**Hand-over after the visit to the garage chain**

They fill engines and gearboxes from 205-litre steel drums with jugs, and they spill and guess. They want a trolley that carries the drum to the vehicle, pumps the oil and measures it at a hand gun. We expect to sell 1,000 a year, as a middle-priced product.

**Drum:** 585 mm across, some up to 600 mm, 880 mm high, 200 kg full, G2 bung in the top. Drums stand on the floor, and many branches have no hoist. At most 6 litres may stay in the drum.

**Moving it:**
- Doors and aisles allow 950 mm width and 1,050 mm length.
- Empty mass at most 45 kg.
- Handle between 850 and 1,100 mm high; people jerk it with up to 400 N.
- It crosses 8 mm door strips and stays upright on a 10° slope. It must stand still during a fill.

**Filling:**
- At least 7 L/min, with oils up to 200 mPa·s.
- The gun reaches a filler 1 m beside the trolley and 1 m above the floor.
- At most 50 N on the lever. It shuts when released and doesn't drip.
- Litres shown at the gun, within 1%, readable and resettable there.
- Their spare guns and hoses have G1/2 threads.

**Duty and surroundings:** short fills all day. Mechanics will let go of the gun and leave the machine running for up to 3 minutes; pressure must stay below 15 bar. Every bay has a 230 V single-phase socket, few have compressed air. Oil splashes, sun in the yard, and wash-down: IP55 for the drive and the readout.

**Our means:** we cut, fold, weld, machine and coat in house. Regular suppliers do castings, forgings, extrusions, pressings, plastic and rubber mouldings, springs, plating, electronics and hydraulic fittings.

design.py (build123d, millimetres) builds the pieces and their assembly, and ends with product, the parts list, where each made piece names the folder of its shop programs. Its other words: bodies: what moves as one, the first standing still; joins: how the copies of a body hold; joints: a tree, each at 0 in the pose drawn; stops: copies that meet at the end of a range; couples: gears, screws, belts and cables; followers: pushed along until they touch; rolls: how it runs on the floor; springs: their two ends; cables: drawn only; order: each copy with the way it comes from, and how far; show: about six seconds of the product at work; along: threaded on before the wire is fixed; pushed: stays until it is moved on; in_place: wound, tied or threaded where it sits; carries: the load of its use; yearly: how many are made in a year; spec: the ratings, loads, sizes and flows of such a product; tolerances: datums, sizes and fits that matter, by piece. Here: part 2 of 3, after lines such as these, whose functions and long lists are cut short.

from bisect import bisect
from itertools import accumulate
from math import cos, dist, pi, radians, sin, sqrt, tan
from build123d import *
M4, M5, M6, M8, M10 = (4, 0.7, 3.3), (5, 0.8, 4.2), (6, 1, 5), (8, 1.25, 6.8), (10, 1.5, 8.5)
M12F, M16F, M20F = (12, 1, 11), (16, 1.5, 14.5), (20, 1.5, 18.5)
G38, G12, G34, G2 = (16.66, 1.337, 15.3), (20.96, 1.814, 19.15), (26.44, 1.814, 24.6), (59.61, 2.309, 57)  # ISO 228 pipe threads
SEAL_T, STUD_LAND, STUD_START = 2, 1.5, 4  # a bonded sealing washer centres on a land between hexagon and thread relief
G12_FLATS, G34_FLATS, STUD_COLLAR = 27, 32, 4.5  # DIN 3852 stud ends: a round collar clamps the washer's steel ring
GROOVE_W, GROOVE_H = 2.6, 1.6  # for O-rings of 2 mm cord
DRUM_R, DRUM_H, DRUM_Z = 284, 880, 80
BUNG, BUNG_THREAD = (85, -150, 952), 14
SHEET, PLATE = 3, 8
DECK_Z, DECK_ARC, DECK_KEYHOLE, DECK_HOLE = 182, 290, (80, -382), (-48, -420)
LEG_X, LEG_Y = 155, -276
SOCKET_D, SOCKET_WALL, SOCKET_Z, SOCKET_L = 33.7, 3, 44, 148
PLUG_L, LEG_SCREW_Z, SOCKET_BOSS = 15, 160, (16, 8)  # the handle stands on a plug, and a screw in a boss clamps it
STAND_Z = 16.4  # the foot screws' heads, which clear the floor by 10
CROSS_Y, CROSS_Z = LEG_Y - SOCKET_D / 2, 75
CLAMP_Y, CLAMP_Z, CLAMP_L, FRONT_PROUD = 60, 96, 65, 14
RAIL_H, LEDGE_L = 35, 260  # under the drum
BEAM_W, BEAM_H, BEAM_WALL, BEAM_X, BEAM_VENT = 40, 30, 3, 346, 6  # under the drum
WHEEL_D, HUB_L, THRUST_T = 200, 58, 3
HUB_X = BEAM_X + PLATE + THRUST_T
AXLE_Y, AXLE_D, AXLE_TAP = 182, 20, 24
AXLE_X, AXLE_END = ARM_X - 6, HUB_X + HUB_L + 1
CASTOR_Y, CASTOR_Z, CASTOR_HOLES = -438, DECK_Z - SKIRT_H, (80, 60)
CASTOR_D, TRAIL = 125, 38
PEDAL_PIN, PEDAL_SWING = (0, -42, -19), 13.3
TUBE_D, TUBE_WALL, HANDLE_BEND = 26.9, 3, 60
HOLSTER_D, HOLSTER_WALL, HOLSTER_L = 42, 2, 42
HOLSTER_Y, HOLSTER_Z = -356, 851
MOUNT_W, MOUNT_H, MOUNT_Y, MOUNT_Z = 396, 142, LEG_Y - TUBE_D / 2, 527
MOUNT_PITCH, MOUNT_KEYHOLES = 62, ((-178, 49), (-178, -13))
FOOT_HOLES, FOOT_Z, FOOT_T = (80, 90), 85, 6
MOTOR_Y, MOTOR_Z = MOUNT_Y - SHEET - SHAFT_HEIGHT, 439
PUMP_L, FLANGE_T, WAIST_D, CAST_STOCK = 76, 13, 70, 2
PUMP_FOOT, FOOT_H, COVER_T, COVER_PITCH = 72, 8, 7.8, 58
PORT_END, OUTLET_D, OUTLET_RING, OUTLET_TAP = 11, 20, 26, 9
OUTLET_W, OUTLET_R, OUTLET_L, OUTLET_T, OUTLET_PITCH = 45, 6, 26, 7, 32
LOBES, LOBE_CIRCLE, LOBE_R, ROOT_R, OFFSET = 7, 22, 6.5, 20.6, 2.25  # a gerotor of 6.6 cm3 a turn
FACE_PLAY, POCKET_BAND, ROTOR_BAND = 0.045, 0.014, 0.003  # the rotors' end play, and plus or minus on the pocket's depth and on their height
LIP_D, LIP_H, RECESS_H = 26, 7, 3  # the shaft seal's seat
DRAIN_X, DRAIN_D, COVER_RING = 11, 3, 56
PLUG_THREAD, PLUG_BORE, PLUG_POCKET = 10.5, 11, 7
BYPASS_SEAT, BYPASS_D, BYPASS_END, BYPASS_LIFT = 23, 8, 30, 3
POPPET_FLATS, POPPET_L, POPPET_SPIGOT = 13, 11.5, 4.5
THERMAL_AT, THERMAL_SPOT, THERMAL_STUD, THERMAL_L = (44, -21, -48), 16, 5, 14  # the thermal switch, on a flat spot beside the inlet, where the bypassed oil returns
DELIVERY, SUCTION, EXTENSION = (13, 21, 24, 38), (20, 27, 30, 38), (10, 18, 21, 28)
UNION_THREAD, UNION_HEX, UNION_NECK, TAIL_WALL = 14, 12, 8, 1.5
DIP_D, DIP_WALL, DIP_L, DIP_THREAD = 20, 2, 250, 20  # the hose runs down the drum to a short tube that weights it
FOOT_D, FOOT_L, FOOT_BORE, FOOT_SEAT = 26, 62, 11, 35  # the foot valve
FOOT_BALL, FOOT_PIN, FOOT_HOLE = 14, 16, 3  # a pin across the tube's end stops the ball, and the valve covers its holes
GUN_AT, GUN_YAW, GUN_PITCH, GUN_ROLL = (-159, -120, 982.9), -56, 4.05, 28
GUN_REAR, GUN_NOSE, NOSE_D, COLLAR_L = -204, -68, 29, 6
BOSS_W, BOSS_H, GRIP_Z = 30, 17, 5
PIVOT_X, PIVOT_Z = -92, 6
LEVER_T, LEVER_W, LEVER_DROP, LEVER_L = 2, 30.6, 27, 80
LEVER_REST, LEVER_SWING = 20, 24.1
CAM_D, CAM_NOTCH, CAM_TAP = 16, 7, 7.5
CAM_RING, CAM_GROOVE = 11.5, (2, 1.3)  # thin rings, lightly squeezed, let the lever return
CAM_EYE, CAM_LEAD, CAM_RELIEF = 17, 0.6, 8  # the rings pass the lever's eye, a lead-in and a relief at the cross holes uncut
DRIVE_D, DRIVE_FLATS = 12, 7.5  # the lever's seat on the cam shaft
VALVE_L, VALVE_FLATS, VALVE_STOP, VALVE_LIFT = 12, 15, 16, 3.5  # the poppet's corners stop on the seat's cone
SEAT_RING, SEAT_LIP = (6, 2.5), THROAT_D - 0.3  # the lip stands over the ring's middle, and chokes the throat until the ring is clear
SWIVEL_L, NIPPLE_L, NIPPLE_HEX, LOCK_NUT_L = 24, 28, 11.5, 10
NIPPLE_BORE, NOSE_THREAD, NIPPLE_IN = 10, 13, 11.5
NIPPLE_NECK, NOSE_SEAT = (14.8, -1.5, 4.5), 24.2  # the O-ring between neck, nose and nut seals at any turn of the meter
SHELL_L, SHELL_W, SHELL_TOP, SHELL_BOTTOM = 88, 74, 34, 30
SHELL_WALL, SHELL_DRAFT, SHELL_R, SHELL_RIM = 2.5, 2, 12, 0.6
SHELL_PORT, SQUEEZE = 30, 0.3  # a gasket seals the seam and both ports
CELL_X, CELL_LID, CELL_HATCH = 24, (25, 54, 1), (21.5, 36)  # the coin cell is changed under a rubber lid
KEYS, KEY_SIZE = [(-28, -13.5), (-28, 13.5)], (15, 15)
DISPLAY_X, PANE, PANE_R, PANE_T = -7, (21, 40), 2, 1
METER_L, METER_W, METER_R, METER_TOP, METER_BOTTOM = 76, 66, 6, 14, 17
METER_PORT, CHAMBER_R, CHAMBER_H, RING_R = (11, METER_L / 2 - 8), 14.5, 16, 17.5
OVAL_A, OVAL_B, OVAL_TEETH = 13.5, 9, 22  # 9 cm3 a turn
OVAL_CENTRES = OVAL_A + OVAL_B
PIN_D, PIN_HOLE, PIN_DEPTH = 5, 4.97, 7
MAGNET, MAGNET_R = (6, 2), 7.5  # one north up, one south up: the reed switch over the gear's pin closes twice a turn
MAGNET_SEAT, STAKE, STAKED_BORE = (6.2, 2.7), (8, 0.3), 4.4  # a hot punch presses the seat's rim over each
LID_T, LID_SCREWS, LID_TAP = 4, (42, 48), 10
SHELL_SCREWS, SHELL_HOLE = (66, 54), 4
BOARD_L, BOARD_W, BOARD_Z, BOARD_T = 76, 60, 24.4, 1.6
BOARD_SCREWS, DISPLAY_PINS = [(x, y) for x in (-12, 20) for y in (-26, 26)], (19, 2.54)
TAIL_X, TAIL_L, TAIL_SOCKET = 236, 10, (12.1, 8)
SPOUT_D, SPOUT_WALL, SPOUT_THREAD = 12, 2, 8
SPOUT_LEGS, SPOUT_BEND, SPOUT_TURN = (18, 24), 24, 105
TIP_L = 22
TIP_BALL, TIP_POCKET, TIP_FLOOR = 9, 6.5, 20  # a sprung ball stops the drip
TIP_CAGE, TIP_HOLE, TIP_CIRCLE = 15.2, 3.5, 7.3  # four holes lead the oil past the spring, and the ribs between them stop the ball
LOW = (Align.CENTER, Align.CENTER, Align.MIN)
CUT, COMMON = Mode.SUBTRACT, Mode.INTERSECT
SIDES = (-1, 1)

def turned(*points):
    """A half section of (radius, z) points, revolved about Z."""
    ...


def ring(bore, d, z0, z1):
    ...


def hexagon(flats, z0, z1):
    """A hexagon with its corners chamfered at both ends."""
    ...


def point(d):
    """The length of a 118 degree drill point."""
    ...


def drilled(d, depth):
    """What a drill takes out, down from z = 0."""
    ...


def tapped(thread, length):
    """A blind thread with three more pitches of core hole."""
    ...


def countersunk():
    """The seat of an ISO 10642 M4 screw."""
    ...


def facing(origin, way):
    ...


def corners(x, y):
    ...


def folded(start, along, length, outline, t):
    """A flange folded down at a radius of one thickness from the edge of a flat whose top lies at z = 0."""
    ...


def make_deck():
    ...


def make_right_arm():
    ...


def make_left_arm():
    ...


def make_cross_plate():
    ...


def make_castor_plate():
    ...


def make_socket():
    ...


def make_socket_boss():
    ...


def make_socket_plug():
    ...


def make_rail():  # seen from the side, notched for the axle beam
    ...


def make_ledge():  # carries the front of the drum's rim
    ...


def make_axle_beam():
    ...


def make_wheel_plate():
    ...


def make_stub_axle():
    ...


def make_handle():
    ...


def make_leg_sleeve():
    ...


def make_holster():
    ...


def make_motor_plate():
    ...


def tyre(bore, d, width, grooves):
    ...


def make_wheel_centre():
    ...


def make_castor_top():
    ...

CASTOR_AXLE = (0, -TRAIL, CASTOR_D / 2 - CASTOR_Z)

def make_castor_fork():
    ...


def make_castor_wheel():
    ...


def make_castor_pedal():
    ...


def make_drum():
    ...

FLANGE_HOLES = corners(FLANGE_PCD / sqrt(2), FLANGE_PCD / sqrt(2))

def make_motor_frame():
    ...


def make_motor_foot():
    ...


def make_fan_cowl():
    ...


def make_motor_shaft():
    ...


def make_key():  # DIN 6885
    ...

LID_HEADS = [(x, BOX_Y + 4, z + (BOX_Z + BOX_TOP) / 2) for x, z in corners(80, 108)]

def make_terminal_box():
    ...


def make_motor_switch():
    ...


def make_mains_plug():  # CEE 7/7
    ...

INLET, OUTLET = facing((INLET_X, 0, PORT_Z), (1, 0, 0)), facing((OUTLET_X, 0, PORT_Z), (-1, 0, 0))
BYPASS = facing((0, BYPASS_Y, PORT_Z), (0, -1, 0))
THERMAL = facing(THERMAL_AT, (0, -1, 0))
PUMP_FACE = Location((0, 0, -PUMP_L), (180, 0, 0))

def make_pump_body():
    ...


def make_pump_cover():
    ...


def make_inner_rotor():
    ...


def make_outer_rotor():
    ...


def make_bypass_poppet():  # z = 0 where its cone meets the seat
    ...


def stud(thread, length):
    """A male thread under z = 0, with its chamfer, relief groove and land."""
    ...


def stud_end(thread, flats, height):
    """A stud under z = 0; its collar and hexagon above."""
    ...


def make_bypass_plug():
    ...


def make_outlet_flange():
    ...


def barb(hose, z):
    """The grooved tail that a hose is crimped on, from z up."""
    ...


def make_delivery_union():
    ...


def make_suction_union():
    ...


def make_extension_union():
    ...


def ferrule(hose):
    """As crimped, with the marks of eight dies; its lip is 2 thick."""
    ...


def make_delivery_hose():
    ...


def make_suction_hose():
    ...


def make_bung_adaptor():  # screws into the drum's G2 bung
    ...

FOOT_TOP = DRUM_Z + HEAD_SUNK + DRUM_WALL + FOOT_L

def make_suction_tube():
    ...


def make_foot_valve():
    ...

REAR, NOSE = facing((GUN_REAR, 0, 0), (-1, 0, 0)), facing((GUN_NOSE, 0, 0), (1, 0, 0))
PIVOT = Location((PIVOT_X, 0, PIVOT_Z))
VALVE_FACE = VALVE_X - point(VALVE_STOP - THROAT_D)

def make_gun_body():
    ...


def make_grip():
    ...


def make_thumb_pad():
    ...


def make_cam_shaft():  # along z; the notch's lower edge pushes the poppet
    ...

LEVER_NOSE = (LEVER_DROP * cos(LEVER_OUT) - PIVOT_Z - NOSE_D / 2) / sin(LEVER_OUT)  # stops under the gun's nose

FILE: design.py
def make_lever():
    """Upside down: the web's outer face at z = 0, the tail toward -x."""
    fold, eye = 2 * LEVER_T, -LEVER_DROP - LEVER_T
    with BuildPart() as part:
        with BuildSketch():
            with Locations((-LEVER_L, 0)):
                Rectangle(LEVER_L + LEVER_NOSE, LEVER_W - 2 * LEVER_T, align=(Align.MIN, Align.CENTER))
        extrude(amount=-LEVER_T)
        with BuildSketch() as cheek:
            with Locations((LEVER_L, 0)):
                Polygon((-LEVER_L, -fold), (-LEVER_L, -9), (-22, -11), (-11.5, eye), (11.5, eye), (LEVER_NOSE, -fold), align=None)
                with Locations((0, eye)):
                    Circle(11.5)
            fillet(cheek.vertices().sort_by_distance((LEVER_L - 22, -11))[0], 10)
            fillet(cheek.vertices().sort_by_distance((0, -9))[0], 3)
            with Locations((LEVER_L - 8, -10)):
                Circle(1.25, mode=CUT)
        side = folded((-LEVER_L, LEVER_T - LEVER_W / 2), (1, 0, 0), LEVER_L + LEVER_NOSE, cheek.sketch, LEVER_T)
        add([side, side.mirror(Plane.XZ)])
        with BuildSketch(Plane.XZ):
            with Locations((0, eye)):
                Circle(CAM_EYE / 2)
        extrude(amount=LEVER_W, mode=CUT)
        with BuildSketch(Plane.XZ):
            with Locations((0, eye)):
                Circle(DRIVE_D / 2 + 0.1)
                Rectangle(DRIVE_FLATS + 0.2, CAM_D, rotation=LEVER_REST, mode=COMMON)
        extrude(amount=-LEVER_W, mode=CUT)
    return part.part


def make_valve_poppet():  # z = 0 at the face behind its O-ring, the stem up
    tip, tail, neck, lip, groove = PIVOT_X - VALVE_FACE, -VALVE_L - 5, SEAT_RING[0] / 2, SEAT_LIP / 2, SEAT_RING[1] + 0.2
    with BuildPart() as part:
        with BuildSketch(Plane.XY.offset(tail)):
            RegularPolygon(VALVE_FLATS / 2, 6, major_radius=False)
        extrude(amount=tip - tail)
        add(turned((0, tail), (3, tail), (5, tail + 2), (5, -VALVE_L), (7.4, -VALVE_L), (9, 1 - VALVE_L), (9, point(VALVE_STOP - 18)), (VALVE_STOP / 2, 0),
                   (neck, 0), (neck, groove), (lip, groove), (lip, groove + 0.6), (2.5, groove + 1.8), (2.5, tip - 0.3), (2.2, tip), (0, tip)), mode=COMMON)
    return part.part


def make_swivel():
    with BuildPart() as part:
        add([stud(G12, UNION_THREAD), ring(0, 29, 0, SWIVEL_L)])
        with Locations((0, 0, SWIVEL_L / 2)), GridLocations(0, 31, 1, 2):
            Box(30, 4, 10, mode=CUT)
        add(ring(0, G12[0], SWIVEL_L - UNION_THREAD, SWIVEL_L), mode=CUT)
        Hole(5)
    return part.part


def inlet_boot_skin():
    with BuildPart() as part:
        add(turned((0, 0), (17.5, 0), (16, 80), (14.8, 91), (13, 95), (0, 95)))
        with Locations((0, 0, 84)), PolarLocations(16.6, 12):
            Cylinder(1.6, 30, rotation=(0, -4.5, 0), mode=CUT)
    return part.part


def make_inlet_boot():
    with BuildPart() as part:
        add(inlet_boot_skin())
        add(turned((0, 0), (15.9, 0), (15.5, 40), (11.4, 46), (11, 86), (10.8, 90), (10.7, 95), (0, 95)), mode=CUT)
    return part.part


def make_nipple():  # G3/8 into the gun, G1/2 into the meter
    shank = NIPPLE_L - NIPPLE_HEX
    with BuildPart() as part:
        add(Pos(0, 0, shank) * stud(G38, shank + NIPPLE_IN))
        add(ring(NIPPLE_NECK[0], G12[0], *NIPPLE_NECK[1:]), mode=CUT)
        with Locations(Location((0, 0, NIPPLE_L), (180, 0, 0))):
            add(stud_end(G12, G12_FLATS, NIPPLE_HEX))
        Hole(NIPPLE_BORE / 2)
    return part.part


def make_lock_nut():  # holds the meter with its display up
    with BuildPart() as part:
        add(hexagon(30, 0, LOCK_NUT_L))
        add(turned((0, 0), (NOSE_SEAT / 2, 0), (0, point(NOSE_SEAT))), mode=CUT)
        Hole(G38[0] / 2)
    return part.part


# ---------------------------------------------------------------- meter

METER_PORTS = [facing((side * METER_L / 2, 0, 0), (side, 0, 0)) for side in (-1, 1)]
GEAR_PINS = [(0, -OVAL_CENTRES / 2), (0, OVAL_CENTRES / 2)]
CHAMBER_Z = METER_TOP - CHAMBER_H


def meter_slot(r):
    with BuildSketch() as sketch:
        SlotCenterToCenter(OVAL_CENTRES, 2 * r, rotation=90)
    return sketch.sketch


def meter_chamber():
    with BuildSketch() as sketch:
        with Locations(GEAR_PINS):
            Circle(CHAMBER_R)
    return sketch.sketch


def make_meter_body():
    with BuildPart() as part:
        with BuildSketch(Plane.XY.offset(METER_TOP)):
            RectangleRounded(METER_L, METER_W, METER_R)
            with GridLocations(*SHELL_SCREWS, 2, 2):
                Circle(SHELL_HOLE / 2, mode=CUT)
        extrude(amount=-METER_TOP - METER_BOTTOM)
        with BuildSketch(Plane.XY.offset(METER_TOP)):
            add(meter_chamber())
        extrude(amount=-CHAMBER_H, mode=CUT)
        with BuildSketch(Plane.XY.offset(METER_TOP)):
            add(meter_slot(RING_R + GROOVE_W / 2))
            add(meter_slot(RING_R - GROOVE_W / 2), mode=CUT)
        extrude(amount=-GROOVE_H, mode=CUT)
        with Locations((0, 0, CHAMBER_Z)), Locations(GEAR_PINS):
            add(drilled(PIN_HOLE, PIN_DEPTH + 1), mode=CUT)
        with Locations((0, 0, METER_TOP), Location((0, 0, -METER_BOTTOM), (180, 0, 0))), GridLocations(*LID_SCREWS, 2, 2):
            add(tapped(M4, LID_TAP), mode=CUT)
        with Locations(METER_PORTS):
            add([tapped(G12, UNION_THREAD), drilled(*METER_PORT)], mode=CUT)
    return part.part


def make_meter_lid():
    with BuildPart() as part:
        with BuildSketch():
            RectangleRounded(LID_SCREWS[0] + 14, METER_W - 1, METER_R)
        extrude(amount=-LID_T)
        with GridLocations(*LID_SCREWS, 2, 2):
            add(countersunk(), mode=CUT)
    return part.part


def make_meter_ring():
    path = meter_slot(RING_R).wire()
    with BuildPart() as part:
        with BuildSketch(Plane(path @ 0, z_dir=path % 0)):
            Circle(1)
        sweep(path=path)
    return part.part


def oval_outline():
    """Teeth as a 25 degree rack leaves them on a second-order ellipse."""
    steps, lean, working, root = 720, radians(25), 0.7, 1.1
    curve = [Vector(cos(t), sin(t)) * (2 * OVAL_A * OVAL_B / (OVAL_A + OVAL_B - (OVAL_A - OVAL_B) * cos(2 * t))) for t in (2 * pi * k / steps for k in range(steps + 1))]
    run = [0, *accumulate((b - a).length for a, b in zip(curve, curve[1:]))]
    pitch = run[-1] / OVAL_TEETH

    def rolled(s):
        k = bisect(run, s % run[-1]) - 1
        way = (curve[k + 1] - curve[k]).normalized()
        return curve[k] + way * (s % run[-1] - run[k]), way, Vector(way.Y, -way.X)

    def flank(s, side, height):
        spot, way, out = rolled(s + side * (pitch / 4 - 0.06 - height / sin(lean) / cos(lean)))
        return spot + (way * side * cos(lean) + out * sin(lean)) * (height / sin(lean))

    teeth = []
    for s in (k * pitch for k in range(OVAL_TEETH)):
        rise, fall = [[flank(s, side, h) for h in (-working, 0, working)] for side in (-1, 1)]
        spot, way, out = rolled(s + pitch / 2)
        teeth.append((rise, fall[::-1], [spot - out * root + way * side * 0.45 for side in (-1, 1)]))
    with BuildLine() as line:
        for (rise, fall, floor), (following, _, _) in zip(teeth, teeth[1:] + teeth[:1]):
            ThreePointArc(*rise)
            Line(rise[-1], fall[0])
            ThreePointArc(*fall)
            Polyline(fall[-1], *floor, following[0])
    return line.wire()


GEAR_HALF = CHAMBER_H / 2 - 0.1
MAGNETS = [Pos(side * MAGNET_R, 0, GEAR_HALF) for side in (-1, 1)]


def gear_skin():
    with BuildPart() as part:
        extrude(Face(oval_outline()), amount=GEAR_HALF, both=True)
        Hole(PIN_D / 2 + 0.1)
        with Locations(MAGNETS):
            add(ring(0, MAGNET_SEAT[0], -MAGNET_SEAT[1], 0), mode=CUT)
    return part.part


def gear_moulding():
    web = GEAR_HALF - MAGNET_SEAT[1] - 0.8
    with BuildPart() as part:
        add(gear_skin())
        for z, grow in ((-GEAR_HALF, 0.2), (web, 0)):
            with BuildSketch(Plane.XY.offset(z)):
                Ellipse(OVAL_A - 3.2 + grow, OVAL_B - 3 + grow)
        loft(mode=CUT)
        add(post(PIN_D + 3, -GEAR_HALF, web))
        Hole(PIN_D / 2 + 0.1)
    return part.part


def make_oval_gear():
    with BuildPart() as part:
        add(gear_moulding())
        with Locations(MAGNETS):
            add(ring(STAKED_BORE, MAGNET_SEAT[0], MAGNET[1] - MAGNET_SEAT[1], 0))
            add(ring(0, STAKE[0], -STAKE[1], 0), mode=CUT)
    return part.part


def shell_solid(height, edge, inset):
    with BuildPart() as part:
        with BuildSketch(Plane.XY.offset(SHELL_RIM)):
            RectangleRounded(SHELL_L - 2 * inset, SHELL_W - 2 * inset, SHELL_R - inset)
        extrude(amount=height - inset - SHELL_RIM, taper=SHELL_DRAFT)
        fillet(part.edges().group_by(Axis.Z)[-1], edge - inset)
    return part.part


def post(d, z0, z1):
    """A drafted boss or core pin whose small end is at z0."""
    return turned((0, z0), (d / 2, z0), (d / 2 + abs(z1 - z0) * tan(radians(0.7)), z1), (0, z1))


def upper_skin():
    with BuildPart() as part:
        add(shell_solid(SHELL_TOP, 6, 0))
        with BuildSketch(Plane.XY.offset(SHELL_TOP)):
            with Locations((DISPLAY_X + 2, 0)):
                RectangleRounded(29, 56, 3)
        extrude(amount=-0.4, mode=CUT)
        with BuildSketch(Plane.XY.offset(SHELL_TOP)):
            with Locations((CELL_X, 0)):
                RectangleRounded(CELL_LID[0] + 0.4, CELL_LID[1] + 0.4, 3.2)
            with Locations((CELL_X, -CELL_LID[1] / 2)):
                Circle(2.5)  # for a fingernail
        extrude(amount=-CELL_LID[2], mode=CUT)
        with BuildSketch(Plane.XY.offset(SHELL_TOP)):
            with Locations((DISPLAY_X, 0)):
                RectangleRounded(PANE[0] + 0.4, PANE[1] + 0.4, 2.2)
        extrude(amount=-1.4, mode=CUT)
        for side in (-1, 1):
            with Locations([Location((x, side * SHELL_W / 2, 7), (side * SHELL_DRAFT, 0, 0)) for x in (-18, -6, 6, 18, 30)]):
                Cylinder(1, SHELL_TOP, align=LOW, mode=CUT)
    return part.part


def make_upper_shell():
    roof = SHELL_TOP - SHELL_WALL
    with BuildPart() as part:
        add(upper_skin())
        add(shell_solid(SHELL_TOP, 6, SHELL_WALL), mode=CUT)
        Cylinder(SHELL_PORT / 2, SHELL_L + 2, rotation=(0, 90, 0), mode=CUT)
        with GridLocations(*SHELL_SCREWS, 2, 2):
            add(post(7, METER_TOP, roof + 0.5))
            add(post(2.6, roof, METER_TOP), mode=CUT)
        with Locations(BOARD_SCREWS):
            add(post(4.6, BOARD_Z + BOARD_T, roof + 0.5))
            add(post(1.7, roof, BOARD_Z + BOARD_T), mode=CUT)
        with BuildSketch(Plane.XY.offset(roof)):
            with Locations(KEYS):
                RectangleRounded(KEY_SIZE[0] + 0.4, KEY_SIZE[1] + 0.4, 2.2)
            with Locations((DISPLAY_X, 0)):
                RectangleRounded(PANE[0] - 4, PANE[1] - 4, 1)
            with Locations((CELL_X, 0)):
                RectangleRounded(*CELL_HATCH, 3)
        extrude(amount=SHELL_WALL, mode=CUT)
    return part.part


def make_cell_lid():  # z = 0 under its flange; its rim is squeezed in the hatch, and two barbs catch under the roof
    (length, width), deep = CELL_HATCH, SHELL_WALL - CELL_LID[2]
    with BuildPart() as part:
        with BuildSketch():
            RectangleRounded(*CELL_LID[:2], 3)
        extrude(amount=CELL_LID[2])
        with BuildSketch(Plane.XY.offset(CELL_LID[2])):
            RectangleRounded(14, width - 6, 3)
        extrude(amount=-0.4, mode=CUT)
        with BuildSketch():
            RectangleRounded(length + 2 * SQUEEZE, width + 2 * SQUEEZE, 3 + SQUEEZE)
        extrude(amount=-deep)
        with BuildSketch(Plane.XY.offset(-deep)):
            RectangleRounded(length - 3, width - 3, 1.5)
        extrude(amount=deep - 0.8, mode=CUT)
        with BuildSketch(Plane.YZ):
            with Locations((width / 2, -deep)):
                Polygon((-1.5, 0), (-1.5, -1.5), (-0.3, -1.5), (0.8, -0.4), (0.8, 0), align=None)
            mirror(about=Plane.YZ)
        extrude(amount=6, both=True)
    return part.part

def make_shell_gasket():  # a frame round the meter's body, with a ring on the collar at each port
    inner = METER_L / 2 + SEAL_T + 0.5
    with BuildPart() as part:
        with BuildSketch():
            RectangleRounded(SHELL_L, SHELL_W, SHELL_R)
            RectangleRounded(2 * inner, METER_W + 0.4, 8, mode=CUT)
        extrude(amount=SHELL_RIM + SQUEEZE / 2, both=True)
        with Locations([facing((0, 0, 0), (side, 0, 0)) for side in SIDES]):
            add(ring(0, SHELL_PORT + 2 * SQUEEZE, inner, SHELL_L / 2))
        Cylinder(G12_FLATS / 2 - 0.1, SHELL_L, rotation=(0, 90, 0), mode=CUT)
    return part.part


def lower_skin():
    with BuildPart() as part:
        add(shell_solid(SHELL_BOTTOM, 8, 0))
        with GridLocations(*LID_SCREWS, 2, 2):
            add(post(7.6, METER_BOTTOM + SHELL_WALL, SHELL_BOTTOM), mode=CUT)
    return part.part


def make_lower_shell():  # upside down, as moulded
    with BuildPart() as part:
        add(lower_skin())
        add(shell_solid(SHELL_BOTTOM, 8, SHELL_WALL), mode=CUT)
        Cylinder(SHELL_PORT / 2, SHELL_L + 2, rotation=(0, 90, 0), mode=CUT)
        with GridLocations(*LID_SCREWS, 2, 2):
            add(post(11.6, METER_BOTTOM, SHELL_BOTTOM - 2))
            add([post(7.6, METER_BOTTOM + SHELL_WALL, SHELL_BOTTOM), ring(0, 4.5, METER_BOTTOM, SHELL_BOTTOM)], mode=CUT)
    return part.part


PIN_ROW = [(DISPLAY_X + (k - 1.5) * DISPLAY_PINS[1], DISPLAY_PINS[0]) for k in range(4)]


def board_outline():
    with BuildSketch() as sketch:
        Rectangle(BOARD_L, BOARD_W)
        with GridLocations(BOARD_L, BOARD_W, 2, 2):
            RectangleRounded(20, 15, 2, mode=CUT)
    return sketch.sketch


def make_board():
    with BuildPart() as part:
        with BuildSketch():
            add(board_outline())
            with Locations(BOARD_SCREWS):
                Circle(1.35, mode=CUT)
            with Locations(PIN_ROW):
                Circle(0.5, mode=CUT)
        extrude(amount=BOARD_T)
    return part.part


def make_display():
    with BuildPart() as part:
        with Locations((DISPLAY_X, 0)):
            Box(21, 43, 5, align=LOW)
        with Locations(PIN_ROW):
            Cylinder(0.4, 6)
    return part.part


KEY_BASE = SHELL_TOP - SHELL_WALL - BOARD_Z - BOARD_T + 0.6  # squeezed by 0.6 between board and shell


def button_skin():
    with BuildPart() as part:
        with BuildSketch():
            RectangleRounded(KEY_SIZE[0] + 4, KEY_SIZE[1] + 4, 3)
        extrude(amount=KEY_BASE, taper=1)
        with BuildSketch(Plane.XY.offset(KEY_BASE)):
            RectangleRounded(*KEY_SIZE, 2)
        extrude(amount=SHELL_WALL + 1.2, taper=2)
        fillet(part.edges().group_by(Axis.Z)[-1], 0.8)
    return part.part

def make_button():  # a rubber dome over the switch
    with BuildPart() as part:
        add(button_skin())
        with BuildSketch():
            RectangleRounded(KEY_SIZE[0] + 2, KEY_SIZE[1] + 2, 2)
        extrude(amount=KEY_BASE - 0.8, taper=1, mode=CUT)
        add(post(8, KEY_BASE - 0.2, KEY_BASE - 1), mode=CUT)
    return part.part


def make_pane():
    with BuildPart() as part:
        with BuildSketch():
            RectangleRounded(*PANE, PANE_R)
        extrude(amount=PANE_T)
    return part.part


# ---------------------------------------------------------------- nozzle

def outlet_boot_skin():
    with BuildPart() as part:
        with BuildSketch(Plane.XZ):
            with BuildLine():
                Spline((23, 0), (18.5, 10), (15.5, 26), (13.5, 52))
                Polyline((13.5, 52), (0, 52), (0, 0), (23, 0))
            make_face()
        revolve(axis=Axis.Z)
        with Locations((0, 0, 38)), PolarLocations(15.2, 8):
            Cylinder(1.6, 40, rotation=(0, -5.5, 0), mode=CUT)
    return part.part


def make_outlet_boot():
    with BuildPart() as part:
        add(outlet_boot_skin())
        add(turned((0, 0), (17, 0), (15.6, 8), (10, 17), (9.7, 45), (9.3, 47), (9.2, 52), (0, 52)), mode=CUT)
    return part.part


def make_spout_tail():
    with BuildPart() as part:
        add([turned((0, 0), (10, 0), (11.5, -1.5), (11.5, 3 - TAIL_L), (8.5, -TAIL_L), (0, -TAIL_L)), barb(EXTENSION, 0)])
        add(ring(0, TAIL_SOCKET[0], -TAIL_L, TAIL_SOCKET[1] - TAIL_L), mode=CUT)
        Hole(EXTENSION[0] / 2 - TAIL_WALL)
    return part.part


def spout_path():
    with BuildLine(Plane.XZ) as path:
        lead = Line((0, 0), (SPOUT_LEGS[0], 0))
        bend = JernArc((SPOUT_LEGS[0], 0), (1, 0), SPOUT_BEND, -SPOUT_TURN)
        Line(bend @ 1, bend @ 1 + (bend % 1) * SPOUT_LEGS[1])
    return path.wire()


def make_spout():
    with BuildPart() as part:
        with BuildSketch(Plane.YZ):
            Circle(SPOUT_D / 2)
            Circle(SPOUT_D / 2 - SPOUT_WALL, mode=CUT)
        sweep(path=spout_path())
    return part.part


TIP_HOLES = corners(TIP_CIRCLE / sqrt(2), TIP_CIRCLE / sqrt(2))


def make_tip():
    with BuildPart() as part:
        add(turned((0, -TIP_L), (6.5, -TIP_L), (7.5, 1 - TIP_L), (7.5, -7), (8, -6.5), (8, -0.5), (7.5, 0), (0, 0)))
        add([ring(0, M12F[0], -SPOUT_THREAD - 1, 0), ring(0, M12F[2], -TIP_CAGE, 0), ring(0, TIP_POCKET, -TIP_FLOOR, 0)], mode=CUT)
        with Locations(TIP_HOLES):
            Hole(TIP_HOLE / 2, TIP_L)
    return part.part


def ball_over(d):
    """How far the tip ball's middle stands off a seat of that diameter."""
    return sqrt(TIP_BALL ** 2 - d ** 2) / 2


BALL_OUT = ball_over(SPOUT_D - 2 * SPOUT_WALL)
TIP_LIFT = TIP_CAGE - SPOUT_THREAD - BALL_OUT - ball_over(TIP_POCKET)

# Coil springs: wire, outside diameter, active coils, free length, fitted length
BYPASS_SPRING = (1.4, 10, 6, 25.5, BYPASS_SEAT - POPPET_L + SEAL_T + PLUG_POCKET)  # opens at 10 bar
VALVE_SPRING = (2.2, 15.5, 18, 100, VALVE_FACE - VALVE_L - GUN_REAR - UNION_THREAD + SEAL_T)  # shuts with 160 N, even if the gun lies on its lever
TIP_SPRING = (0.6, 6, 3, 8.6, TIP_FLOOR - SPOUT_THREAD - BALL_OUT - ball_over(4.8))  # opens at 1.4 bar


def coil(spring):
    return ring(spring[1] - 2 * spring[0], spring[1], 0, spring[4])


def make_bypass_spring():
    return coil(BYPASS_SPRING)


def make_valve_spring():
    return coil(VALVE_SPRING)


def make_tip_spring():
    return coil(TIP_SPRING)


# ---------------------------------------------------------------- standard parts

FLATS, HEAD, NUT = {5: 8, 6: 10, 8: 13, 10: 16}, {5: 3.5, 6: 4, 8: 5.3, 10: 6.4}, {8: 6.8, 10: 8.4}


def bolt(d, length):
    return hexagon(FLATS[d], 0, HEAD[d]) + turned((0, 0), (d / 2, 0), (d / 2, 0.6 - length), (d / 2 - 0.6, -length), (0, -length))


def nut(d, collar=0.0):
    blank = hexagon(FLATS[d], 0, NUT[d]) + ring(0, FLATS[d] - 1, 1, NUT[d] + collar)
    return blank - ring(0, d, 0, 20)


def screw(d, length, head, height):
    blank = turned((0, -length), (d / 2, -length), (d / 2, 0), (head / 2, 0), (head / 2, height / 2), (head / 3, height), (0, height))
    return blank - hexagon(0.6 * d, height / 3, height + 1)


def flat_screw(length):
    return turned((0, -length), (2, -length), (2, -2.48), (4.48, 0), (0, 0)) - hexagon(2.5, -1.8, 1)


def thumb_screw():
    with BuildPart() as part:
        with BuildSketch(Plane.XZ):
            with Locations((0, 9)):
                Circle(10)
        extrude(amount=2.5, both=True)
        fillet(part.edges().filter_by(GeomType.CIRCLE), 1)
        add(turned((0, 6), (4, 1), (4, 0.6 - CLAMP_L), (3.4, -CLAMP_L), (0, -CLAMP_L)))
    return part.part


def o_ring(bore, cord=2):
    return Solid.make_torus((bore + cord) / 2, cord / 2)


def sealing_washer(thread, d):
    return ring(thread[0] + 0.5, d, 0, SEAL_T)


def thermal_switch():
    """A potted hexagon on its stud, with a sleeve for the lead."""
    return hexagon(13, 0, 10) + turned((0, -THERMAL_STUD), (1.4, -THERMAL_STUD), (2, 0.6 - THERMAL_STUD), (2, 1), (3, 1), (3, THERMAL_L), (0, THERMAL_L))


# ---------------------------------------------------------------- places

def up(z):
    return Pos(0, 0, z)


OVER = Rot(180, 0, 0)
CASTOR, PUMP = Pos(0, CASTOR_Y, CASTOR_Z), Pos(0, MOTOR_Y, MOTOR_Z)
GUN = Pos(GUN_AT) * Rot(0, 0, GUN_YAW) * Rot(0, GUN_PITCH, 0) * Rot(GUN_ROLL, 0, 0)
WHEELS = [facing((0, AXLE_Y, WHEEL_D / 2), (side, 0, 0)) for side in SIDES]
OUTLET_UNION, INLET_UNION = PUMP * OUTLET * up(OUTLET_L + SEAL_T), PUMP * INLET * up(SEAL_T)
GUN_UNION, METER_UNION = GUN * REAR * up(2 * SEAL_T + SWIVEL_L), GUN * METER_PORTS[1] * up(SEAL_T)
OUTLET_FERRULE, INLET_FERRULE, GUN_FERRULE, METER_FERRULE = [p * up(UNION_HEX + UNION_NECK) for p in (OUTLET_UNION, INLET_UNION, GUN_UNION, METER_UNION)]
FOOT_VALVE = Pos(*BUNG[:2], FOOT_TOP)
DIP_FERRULE = FOOT_VALVE * up(DIP_L - DIP_THREAD - SUCTION[3] + 4)
BALL_DEPTH = FOOT_SEAT - sqrt(FOOT_BALL ** 2 - FOOT_BORE ** 2) / 2
FOOT_BALL_AT, FOOT_LIFT = FOOT_VALVE * up(-BALL_DEPTH), BALL_DEPTH - FOOT_BALL / 2 - FOOT_PIN - FOOT_HOLE / 2
TAIL = GUN * facing((TAIL_X, 0, 0), (-1, 0, 0))
SPOUT = GUN * Pos(TAIL_X + TAIL_L - TAIL_SOCKET[1], 0, 0) * Rot(-GUN_ROLL, 0, 0)
TIP = SPOUT * facing(spout_path() @ 1, -(spout_path() % 1)) * up(SPOUT_THREAD)
CAM, VALVE = GUN * PIVOT * Rot(90, 0, 0), GUN * facing((VALVE_FACE, 0, 0), (1, 0, 0))
PLUG_AT = Pos(-57, -455, 367) * Rot(0, 0, -10)
CLAMP_X = sqrt(DRUM_R ** 2 - (CLAMP_Y - 3.4) ** 2)
SIDE_CLAMPS = [facing((side * (CLAMP_X + CLAMP_L), CLAMP_Y, CLAMP_Z), (side, 0, 0)) for side in SIDES]
LEG_SCREWS = [facing((side * LEG_X, LEG_Y, LEG_SCREW_Z), (-side, 0, 0)) for side in SIDES]
STANDS = [facing((side * LEG_X, LEG_Y, STAND_Z), (0, 0, -1)) for side in SIDES]
FRONT_CLAMP = facing((0, CROSS_Y - PLATE - FRONT_PROUD, CLAMP_Z), (0, -1, 0))  # reaches over the drum's rim; the side screws push the drum against it

if __name__ == "__main__":
    socket, plug, rail, wheel_plate, axle = make_socket(), make_socket_plug(), make_rail(), make_wheel_plate(), make_stub_axle()
    centre, wheel_tyre, gear, button, delivery_union = make_wheel_centre(), tyre(168, WHEEL_D, 50, 5), make_oval_gear(), make_button(), make_delivery_union()
    half_inch_seal, washer_8, lock_nut = sealing_washer(G12, 28.6), ring(8.4, 16, 0, 1.6), nut(8, 2.4)
    box_screw = ring(0, 6.6, 0, 3) - Pos(0, 0, 3) * (Box(4, 1, 3) + Box(1, 4, 3))
    legs = [Pos(side * LEG_X, LEG_Y) for side in SIDES]
    mount_holes = [facing((side * LEG_X, MOUNT_Y - SHEET, MOUNT_Z + MOUNT_PITCH / 2), (0, -1, 0)) for side in SIDES]
    foot_holes = [facing((x, MOUNT_Y - SHEET - FOOT_T, MOTOR_Z + FOOT_Z + z), (0, -1, 0)) for x, z in corners(*FOOT_HOLES)]
    flange_holes = [PUMP * Pos(x, y, -FLANGE_T - 0.1) * OVER for x, y in FLANGE_HOLES]
    gears = [GUN * Pos(*GEAR_PINS[k], CHAMBER_Z + CHAMBER_H / 2) * Rot(0, 0, 90 * k) for k in (0, 1)]
    assembly = Compound(children=[
        up(DECK_Z) * make_deck(),  # Deck-1
        up(DRUM_Z) * make_left_arm(),  # Left arm-1
        up(DRUM_Z) * make_right_arm(),  # Right arm-1
        Pos(0, CROSS_Y) * Rot(90, 0, 0) * make_cross_plate(),  # Cross plate-1
        up(CASTOR_Z) * make_castor_plate(),  # Castor plate-1
        *[leg * up(SOCKET_Z) * Rot(0, 0, 90 * side) * socket for leg, side in zip(legs, SIDES)],  # Socket
        *[place * up(SOCKET_D / 2) * make_socket_boss() for place in LEG_SCREWS],  # Socket boss
        *[leg * up(SOCKET_Z) * plug for leg in legs],  # Socket plug
        *[Plane.YZ.offset(side * LEG_X - PLATE / 2) * rail for side in SIDES],  # Rail
        Pos(-LEDGE_L / 2, CROSS_Y + RAIL_H / 2, DRUM_Z - PLATE / 2) * Rot(0, 90, 0) * make_ledge(),  # Ledge-1
        Pos(0, AXLE_Y, DRUM_Z - BEAM_H / 2) * make_axle_beam(),  # Axle beam-1
        *[Plane((side * BEAM_X, AXLE_Y, WHEEL_D / 2), (0, side, 0), (side, 0, 0)) * wheel_plate for side in SIDES],  # Wheel plate
        *[place * up(AXLE_END) * axle for place in WHEELS],  # Stub axle
        *[place * up(HUB_X - THRUST_T) * ring(21, 37, 0, THRUST_T) for place in WHEELS],  # Thrust washer
        *[place * up(HUB_X + HUB_L / 2 + 0.5) * centre for place in WHEELS],  # Wheel centre
        *[place * up(HUB_X + HUB_L / 2 + 0.5) * wheel_tyre for place in WHEELS],  # Tyre
        *[place * up(AXLE_END) * ring(10.5, 35, 0, 2.5) for place in WHEELS],  # Wheel washer
        *[place * up(AXLE_END + 2.5) * bolt(10, 20) for place in WHEELS],  # Wheel bolt
        CASTOR * make_castor_top(),  # Castor top-1
        CASTOR * make_castor_fork(),  # Castor fork-1
        CASTOR * facing(CASTOR_AXLE, (1, 0, 0)) * make_castor_wheel(),  # Castor wheel-1
        CASTOR * facing(CASTOR_AXLE, (1, 0, 0)) * tyre(84, CASTOR_D, 36, 3),  # Castor tyre-1
        CASTOR * Pos(PEDAL_PIN) * make_castor_pedal(),  # Castor pedal-1
        *[CASTOR * Pos(x, y, -SHEET) * OVER * bolt(8, 12) for x, y in corners(*CASTOR_HOLES)],  # Castor bolt
        *[place * bolt(10, 50) for place in STANDS],  # Foot screw
        *[leg * up(SOCKET_Z) * OVER * nut(10) for leg in legs],  # Foot nut
        Pos(0, LEG_Y) * make_handle(),  # Handle-1
        Pos(LEG_X + (TUBE_D + HOLSTER_D) / 2, HOLSTER_Y, HOLSTER_Z) * make_holster(),  # Holster-1
        *[place * up(-SHEET - TUBE_D) * make_leg_sleeve() for place in mount_holes],  # Leg sleeve
        *[place * up(TUBE_D / 2 + 16) * bolt(8, 16) for place in LEG_SCREWS],  # Leg screw
        Pos(0, MOUNT_Y, MOUNT_Z) * Rot(90, 0, 0) * make_motor_plate(),  # Motor plate-1
        *[place * up(-SHEET - TUBE_D) * OVER * bolt(8, 70) for place in mount_holes],  # Plate bolt
        *[place * nut(8) for place in mount_holes],  # Plate nut
        *[place * up(-SHEET - FOOT_T) * OVER * bolt(8, 25) for place in foot_holes],  # Motor bolt
        *[place * washer_8 for place in foot_holes],  # Motor washer
        *[place * up(1.6) * lock_nut for place in foot_holes],  # Motor nut
        PUMP * make_motor_frame(),  # Motor frame-1
        PUMP * make_motor_foot(),  # Motor foot-1
        PUMP * make_fan_cowl(),  # Fan cowl-1
        PUMP * make_motor_shaft(),  # Motor shaft-1
        PUMP * make_terminal_box(),  # Terminal box-1
        PUMP * make_motor_switch(),  # Motor switch-1
        *[PUMP * facing(head, (0, -1, 0)) * box_screw for head in LID_HEADS],  # Box screw
        facing((-69, -463, 472), (-0.3, 0, 1)) * ring(19, 21, 0, 3),  # Cable tie-1
        PLUG_AT * make_mains_plug(),  # Mains plug-1
        *[PLUG_AT * Pos(side * 9.5, 0) * turned((0, 0), (2.4, 0), (2.4, -17), (1, -19), (0, -19)) for side in SIDES],  # Plug pin
        PUMP * make_pump_body(),  # Pump body-1
        PUMP * up(-RECESS_H - LIP_H) * turned((6.9, 2), (8.5, 2), (9, 5), (11.5, 5), (11.5, 0), (13.1, 0), (13.1, LIP_H), (7.5, LIP_H)),  # Lip seal-1
        *[place * ring(6.4, 12, 0, 1.6) for place in flange_holes],  # Pump washer
        *[place * up(1.6) * bolt(6, 25) for place in flange_holes],  # Pump bolt
        PUMP * make_key(),  # Key-1
        PUMP * up(FACE_PLAY / 2 - PUMP_L) * Rot(0, 0, -90) * make_inner_rotor(),  # Inner rotor-1
        PUMP * Pos(0, OFFSET, FACE_PLAY / 2 - PUMP_L) * Rot(0, 0, 90) * make_outer_rotor(),  # Outer rotor-1
        PUMP * Pos(0, OFFSET, GROOVE_H / 2 - PUMP_L) * o_ring(COVER_RING - 2),  # Cover ring-1
        PUMP * PUMP_FACE * make_pump_cover(),  # Pump cover-1
        *[PUMP * PUMP_FACE * Pos(x, y, COVER_T) * bolt(5, 16) for x, y in corners(COVER_PITCH, COVER_PITCH)],  # Cover bolt
        PUMP * BYPASS * up(-BYPASS_SEAT) * make_bypass_poppet(),  # Bypass poppet-1

        PUMP * BYPASS * up(POPPET_L - BYPASS_SEAT) * make_bypass_spring(),  # Bypass spring-1
        PUMP * BYPASS * sealing_washer(M16F, 22.7),  # Plug seal-1
        PUMP * BYPASS * up(SEAL_T) * make_bypass_plug(),  # Bypass plug-1
        PUMP * THERMAL * thermal_switch(),  # Thermal switch-1
        PUMP * OUTLET * up(-GROOVE_H / 2) * o_ring(OUTLET_RING - 4),  # Outlet ring-1
        PUMP * OUTLET * make_outlet_flange(),  # Outlet flange-1
        *[PUMP * OUTLET * Pos(x, y, OUTLET_T - 0.12) * flat_screw(14) for x, y in corners(OUTLET_PITCH, OUTLET_PITCH)],  # Flange screw
        INLET_UNION * up(-SEAL_T) * sealing_washer(G34, 35),  # Inlet seal-1
        INLET_UNION * make_suction_union(),  # Suction union-1
        *[place * delivery_union for place in (OUTLET_UNION, GUN_UNION)],  # Delivery union
        *[place * up(-SEAL_T) * half_inch_seal for place in (OUTLET_UNION, GUN_UNION, GUN * REAR * up(SEAL_T), *[GUN * p * up(SEAL_T) for p in METER_PORTS])],  # Union seal
        *[place * ferrule(DELIVERY) for place in (OUTLET_FERRULE, GUN_FERRULE)],  # Delivery ferrule
        *[place * ferrule(SUCTION) for place in (INLET_FERRULE, DIP_FERRULE)],  # Suction ferrule
        make_delivery_hose(),  # Delivery hose-1
        make_suction_hose(),  # Suction hose-1
        up(DRUM_Z) * make_drum(),  # Drum-1
        *[place * Rot(0, 0, 30) * thumb_screw() for place in SIDE_CLAMPS],  # Side clamp screw
        FRONT_CLAMP * bolt(8, 30),  # Front clamp screw-1
        Pos(BUNG) * make_bung_adaptor(),  # Bung adaptor-1
        FOOT_VALVE * up(-DIP_THREAD) * make_suction_tube(),  # Suction tube-1
        FOOT_VALVE * make_foot_valve(),  # Foot valve-1
        FOOT_BALL_AT * Solid.make_sphere(FOOT_BALL / 2),  # Foot ball-1
        FOOT_VALVE * facing((0, -9, -FOOT_PIN), (0, 1, 0)) * ring(1.8, 3.04, 0, 18),  # Foot pin-1
        GUN * make_gun_body(),  # Gun body-1
        GUN * make_grip(),  # Grip-1
        GUN * Pos(PIVOT_X - 1.5, 0, BOSS_H) * make_thumb_pad(),  # Thumb pad-1
        CAM * make_cam_shaft(),  # Cam shaft-1
        *[CAM * up(side * CAM_RING) * o_ring(13.5, 1.5) for side in SIDES],  # Cam ring
        GUN * PIVOT * Rot(0, -LEVER_REST, 0) * up(-LEVER_DROP - LEVER_T) * OVER * make_lever(),  # Lever-1
        CAM * up(LEVER_W / 2 + LEVER_T) * screw(5, 6, 9.5, 2.75),  # Lever screw-1
        VALVE * make_valve_poppet(),  # Valve poppet-1
        VALVE * up(SEAT_RING[1] / 2) * o_ring(*SEAT_RING),  # Seat ring-1

        VALVE * OVER * up(VALVE_L) * make_valve_spring(),  # Valve spring-1
        GUN * REAR * up(SEAL_T) * make_swivel(),  # Swivel-1
        GUN * REAR * up(0.5) * make_inlet_boot(),  # Inlet boot-1
        GUN * NOSE * make_nipple(),  # Nipple-1
        GUN * NOSE * make_lock_nut(),  # Lock nut-1
        GUN * NOSE * up(1) * o_ring(14.5, 2.5),  # Nose ring-1
        GUN * make_meter_body(),  # Meter body-1
        *[GUN * Pos(*p, CHAMBER_Z - PIN_DEPTH) * ring(0, PIN_D, 0, 22) for p in GEAR_PINS],  # Gear pin
        *[place * gear for place in gears],  # Oval gear
        *[hub * place * up(-MAGNET_SEAT[1]) * ring(0, MAGNET[0], 0, MAGNET[1]) for hub in gears for place in MAGNETS],  # Magnet
        GUN * up(METER_TOP - GROOVE_H / 2) * make_meter_ring(),  # Meter ring-1
        GUN * up(METER_TOP + LID_T) * make_meter_lid(),  # Meter lid-1
        *[GUN * Pos(x, y, METER_TOP + LID_T - 0.12) * flat_screw(12) for x, y in corners(*LID_SCREWS)],  # Lid screw
        GUN * make_upper_shell(),  # Upper shell-1
        GUN * OVER * make_lower_shell(),  # Lower shell-1
        GUN * make_shell_gasket(),  # Shell gasket-1
        GUN * Pos(CELL_X, 0, SHELL_TOP - CELL_LID[2]) * make_cell_lid(),  # Cell lid-1
        GUN * Pos(DISPLAY_X, 0, SHELL_TOP - 1.4) * make_pane(),  # Pane-1
        GUN * up(BOARD_Z) * make_board(),  # Board-1
        GUN * up(BOARD_Z + BOARD_T) * make_display(),  # Display-1
        *[GUN * Pos(*p, SHELL_TOP - SHELL_WALL - KEY_BASE) * button for p in KEYS],  # Button
        *[GUN * Pos(*p, BOARD_Z) * OVER * screw(2.2, 6.5, 4.2, 1.8) for p in BOARD_SCREWS],  # Board screw
        *[GUN * Pos(x, y, -METER_BOTTOM) * OVER * screw(3.5, 45, 6.6, 2.9) for x, y in corners(*SHELL_SCREWS)],  # Upper screw
        *[GUN * Pos(x, y, -METER_BOTTOM - SHELL_WALL) * OVER * screw(4, 10, 7, 4) for x, y in corners(*LID_SCREWS)],  # Lower screw
        METER_UNION * make_extension_union(),  # Extension union-1
        *[place * ferrule(EXTENSION) for place in (METER_FERRULE, TAIL)],  # Extension ferrule
        METER_FERRULE * ring(*EXTENSION[:2], 2, dist(METER_FERRULE.position, TAIL.position) - 2),  # Extension hose-1
        GUN * METER_PORTS[1] * up(6.5) * make_outlet_boot(),  # Outlet boot-1
        TAIL * make_spout_tail(),  # Spout tail-1
        SPOUT * make_spout(),  # Spout-1
        TIP * make_tip(),  # Tip-1
        TIP * up(-SPOUT_THREAD - BALL_OUT) * Solid.make_sphere(TIP_BALL / 2),  # Tip ball-1
        TIP * up(-TIP_FLOOR) * make_tip_spring(),  # Tip spring-1
    ])

MOTOR = "single-phase long-shaft pump motor 230 V 550 W 1400 rpm clockwise IP55, face B14 C105, shaft 14 j6, with capacitor, fuse, thermal cut-out, no-volt release switch and earthed cord"
CASTOR_UNIT, WHEEL_UNIT = "swivel castor 125 mm with brake pedal, 150 kg", "solid rubber wheel 200 x 50, bore 20, 200 kg"
BLACK, ZINC, S235, BRASS, FREE_CUTTING, ALUMINIUM = "#1d1c1c paint", "zinc steel", "mild steel S235", "brass C360", "free-cutting steel 11SMnPb30", "aluminium 6061-T6"
RUBBER, DARK, FLAKE = "black rubber", "#403d3e plastic", "zinc flake"


def made(name, material, finish, **more):
    return {name: {"folder": name.lower().replace(" ", "_"), "material": material, "finish": finish, **more}}


def bought(name, what, finish=None, material=None, **more):
    return {name: {"bought": what, **{word: value for word, value in (("finish", finish), ("material", material)) if value}, **more}}


def thread(kind, male, z0, length, place=Location()):
    return {"male": male, "d": kind[0], "pitch": kind[1], "from": (place * up(z0)).position, "to": (place * up(z0 - length)).position}


def union_thread(kind):
    return [thread(kind, True, -STUD_START, UNION_THREAD - STUD_START)]


pieces = {}
for entry in [
    *[made(name, S235, BLACK) for name in ("Deck", "Left arm", "Right arm", "Cross plate", "Castor plate", "Socket", "Rail", "Ledge", "Axle beam",
                                           "Socket boss", "Wheel plate", "Stub axle", "Handle", "Leg sleeve", "Holster", "Motor plate", "Pump cover")],
    made("Socket plug", S235, BLACK, threads=[thread(M10, False, PLUG_L, PLUG_L)]),
    made("Pump body", "cast iron", BLACK, threads=[thread(G34, False, 0, UNION_THREAD, INLET), thread(M16F, False, 0, PLUG_THREAD, BYPASS),
                                                   thread(M4, False, 0, THERMAL_STUD, THERMAL)]),
    made("Inner rotor", "alloy steel 42CrMo4", "steel"),
    made("Outer rotor", "alloy steel 42CrMo4", "steel"),
    made("Bypass poppet", FREE_CUTTING, "steel"),
    made("Bypass plug", BRASS, "brass", threads=[thread(M16F, True, -STUD_START, PLUG_THREAD - STUD_START)]),
    made("Outlet flange", FREE_CUTTING, "blackened steel", threads=[thread(G12, False, OUTLET_L, UNION_THREAD)]),
    made("Delivery union", BRASS, "brass", threads=union_thread(G12)),
    made("Suction union", BRASS, "brass", threads=union_thread(G34)),
    made("Extension union", BRASS, "brass", threads=union_thread(G12)),
    made("Bung adaptor", "PP", "black plastic", threads=[thread(G2, True, -3, BUNG_THREAD - 3)]),
    made("Suction tube", S235, ZINC, threads=[thread(M20F, True, DIP_THREAD + 2, DIP_THREAD + 2)]),
    made("Foot valve", BRASS, "brass", threads=[thread(M20F, False, 0, DIP_THREAD + 1)]),
    made("Gun body", "aluminium A356", "aluminium", threads=[thread(G12, False, 0, UNION_THREAD, REAR), thread(G38, False, 0, NOSE_THREAD, NOSE)]),
    *[made(name, "rubber CR", "#353233 rubber") for name in ("Grip", "Thumb pad", "Inlet boot", "Outlet boot", "Shell gasket", "Cell lid")],  # bears sun and oil splashes
    made("Cam shaft", "steel C45", "steel"),
    made("Lever", "steel DC01", ZINC),
    made("Valve poppet", FREE_CUTTING, "steel"),
    made("Nipple", FREE_CUTTING, ZINC, threads=[thread(G38, True, NIPPLE_IN, NIPPLE_IN + NIPPLE_L - NIPPLE_HEX - STUD_START, OVER),
                                                thread(G12, True, NIPPLE_L + UNION_THREAD, UNION_THREAD - STUD_START)]),
    made("Lock nut", FREE_CUTTING, ZINC, threads=[thread(G38, False, LOCK_NUT_L, LOCK_NUT_L)]),
    made("Meter body", ALUMINIUM, "aluminium", threads=[thread(G12, False, 0, UNION_THREAD, port) for port in METER_PORTS]),
    made("Meter lid", ALUMINIUM, "aluminium"),
    made("Oval gear", "acetal (POM)", "white plastic", set=True),  # both carry magnets, so the head counts either way round
    made("Upper shell", "PA6", DARK),
    made("Lower shell", "PA6", DARK),
    made("Pane", "PET", "clear"),
    made("Button", "silicone", "#c4c4d4 rubber"),
    made("Board", "FR4", "green plastic"),
    made("Spout tail", S235, ZINC),
    made("Spout", S235, ZINC, threads=[thread(M12F, True, 0, SPOUT_THREAD + 1, facing(spout_path() @ 1, spout_path() % 1))]),
    made("Tip", BRASS, "brass", threads=[thread(M12F, False, 0, SPOUT_THREAD + 1)]),
    *[made(name, "spring steel", "steel") for name in ("Bypass spring", "Valve spring", "Tip spring")],
    bought("Drum", "steel oil drum 205 L", "#dcdcdc paint", "steel", prop=True, threads=[thread(G2, False, BUNG[2] - DRUM_Z, BUNG_THREAD - 1, Pos(BUNG[:2]))]),
    bought("Wheel centre", WHEEL_UNIT, "#1b1b1b plastic", "PP"),
    bought("Tyre", WHEEL_UNIT, RUBBER, "rubber"),
    *[bought(name, CASTOR_UNIT, ZINC, "steel", grams=grams) for name, grams in (("Castor top", 210), ("Castor fork", 480), ("Castor wheel", 220), ("Castor pedal", 70))],
    bought("Castor tyre", CASTOR_UNIT, RUBBER, "rubber"),
    bought("Motor frame", MOTOR, "#9a9a9a paint", "aluminium", grams=6000, threads=[thread(M6, False, 12, 12, Pos(hole)) for hole in FLANGE_HOLES]),
    bought("Motor foot", MOTOR, BLACK, "aluminium"),
    bought("Fan cowl", MOTOR, BLACK, "steel"),
    bought("Motor shaft", MOTOR, "blackened steel", "steel"),
    bought("Terminal box", MOTOR, "#242222 plastic", "ABS V0", grams=300),
    bought("Motor switch", MOTOR, "#e8853a plastic", "PC V0"),
    bought("Box screw", MOTOR, ZINC, "steel"),
    bought("Thermal switch", "thermal switch 70 C, normally closed, 250 V, potted, IP65, M4 stud with locking patch, two-core lead", "brass", "brass",
           threads=[thread(M4, True, 0, THERMAL_STUD)]),  # in the coil circuit of the motor's no-volt release
    bought("Cable tie", "cable tie 3 x 100", "white plastic", "PA6"),
    bought("Flange screw", "ISO10642 M4x14 with locking patch", f"black {FLAKE}"),
    bought("Lever screw", "ISO7380 M5x6 with locking patch", ZINC, "steel"),
    bought("Side clamp screw", "spade thumb screw M8 x 65, steel 4.8", ZINC, "steel", threads=[thread(M8, True, -2, CLAMP_L - 2)]),
    bought("Mains plug", "earthed mains plug CEE 7/7 16 A 250 V", "black plastic", "PVC"),
    bought("Plug pin", "earthed mains plug CEE 7/7 16 A 250 V", "nickel", "brass"),
    bought("Display", "LCD module, 5 digits, I2C, 3 V", "#8fa5a0 plastic", "glass"),
    bought("Delivery hose", "braided oil hose 13 x 21, 40 bar, NBR lining, CR cover", RUBBER, "rubber NBR", flexible=True),
    bought("Extension hose", "braided oil hose 10 x 18, 40 bar, NBR lining, CR cover", RUBBER, "rubber NBR", flexible=True),
    bought("Suction hose", "oil-proof spiral suction hose 20 x 27", "#9aa5b1 plastic", "TPU", flexible=True),
    *[bought(f"{name} ferrule", f"crimp ferrule for hose {hose[0]} x {hose[1]}", ZINC, "steel")
      for name, hose in (("Delivery", DELIVERY), ("Suction", SUCTION), ("Extension", EXTENSION))],
    bought("Swivel", "in-line swivel G1/2 male, G1/2 female, with screen", ZINC, "steel", threads=[*union_thread(G12), thread(G12, False, SWIVEL_L, UNION_THREAD)]),
    *[bought(name, f"bonded sealing washer {size}, NBR", "blackened steel", "steel")
      for name, size in (("Plug seal", "M16"), ("Inlet seal", "G3/4"), ("Union seal", "G1/2"))],
    bought("Lip seal", "radial shaft seal 14 x 26 x 7, NBR", RUBBER, "rubber NBR"),
    bought("Meter ring", "O-ring 47 x 2, NBR", RUBBER, "rubber NBR"),
    bought("Foot pin", "spring pin ISO 8752 3 x 18", "blackened steel", "spring steel"),
    bought("Key", "parallel key DIN 6885 A 5 x 5 x 12", "steel", "steel"),
    bought("Wheel washer", "large washer 10.5 x 35 x 2.5", ZINC, "steel"),
    *[bought(name, f"ORING {size}", RUBBER, "rubber NBR")
      for name, size in (("Cover ring", "54x2"), ("Outlet ring", "22x2"), ("Cam ring", "13.5x1.5"), ("Seat ring", "6x2.5"), ("Nose ring", "14.5x2.5"))],
    *[bought(name, f"{what} with locking patch", FLAKE) for name, what in (
        ("Wheel bolt", "ISO4017 M10x20"), ("Castor bolt", "ISO4017 M8x12"), ("Leg screw", "ISO4017 M8x16"), ("Front clamp screw", "ISO4017 M8x30"),
        ("Plate bolt", "ISO4017 M8x70"), ("Pump bolt", "ISO4017 M6x25"), ("Cover bolt", "ISO4017 M5x16"),
        ("Lid screw", "ISO10642 M4x12"), ("Lower screw", "ISO4762 M4x10"))],
    *[bought(*pair, FLAKE) for pair in (
        ("Thrust washer", "ISO7089 M20"), ("Foot screw", "ISO4017 M10x50"), ("Foot nut", "ISO4032 M10"), ("Plate nut", "ISO4032 M8"),
        ("Motor bolt", "ISO4017 M8x25"), ("Motor washer", "ISO7089 M8"), ("Motor nut", "ISO7040 M8"), ("Pump washer", "ISO7089 M6"))],
    *[bought(*pair) for pair in (
        ("Foot ball", "BALL 14"), ("Tip ball", "BALL 9"), ("Gear pin", "ISO2338 5x22 stainless A2"), ("Magnet", "MAGNET 6x2"),
        ("Board screw", "TAPPING 2.2x6.5"), ("Upper screw", "TAPPING 3.5x45"))],
]:
    pieces |= entry


def every(name, count):
    return [f"{name}-{k}" for k in range(1, count + 1)]


def way(place):
    return Plane(place).z_dir


def put(copies, direction=None, travel=0):
    return {"put": copies if isinstance(copies, list) else [copies], **({"from": direction, "travel": travel} if direction else {})}


def both(name, travel):
    """The left copy from the left, the right one from the right."""
    return [put(f"{name}-{k + 1}", (side, 0, 0), travel) for k, side in enumerate(SIDES)]


def group(name, steps, direction, travel):
    return [{"group": name, "steps": steps}, put(f"@{name}", direction, travel)]
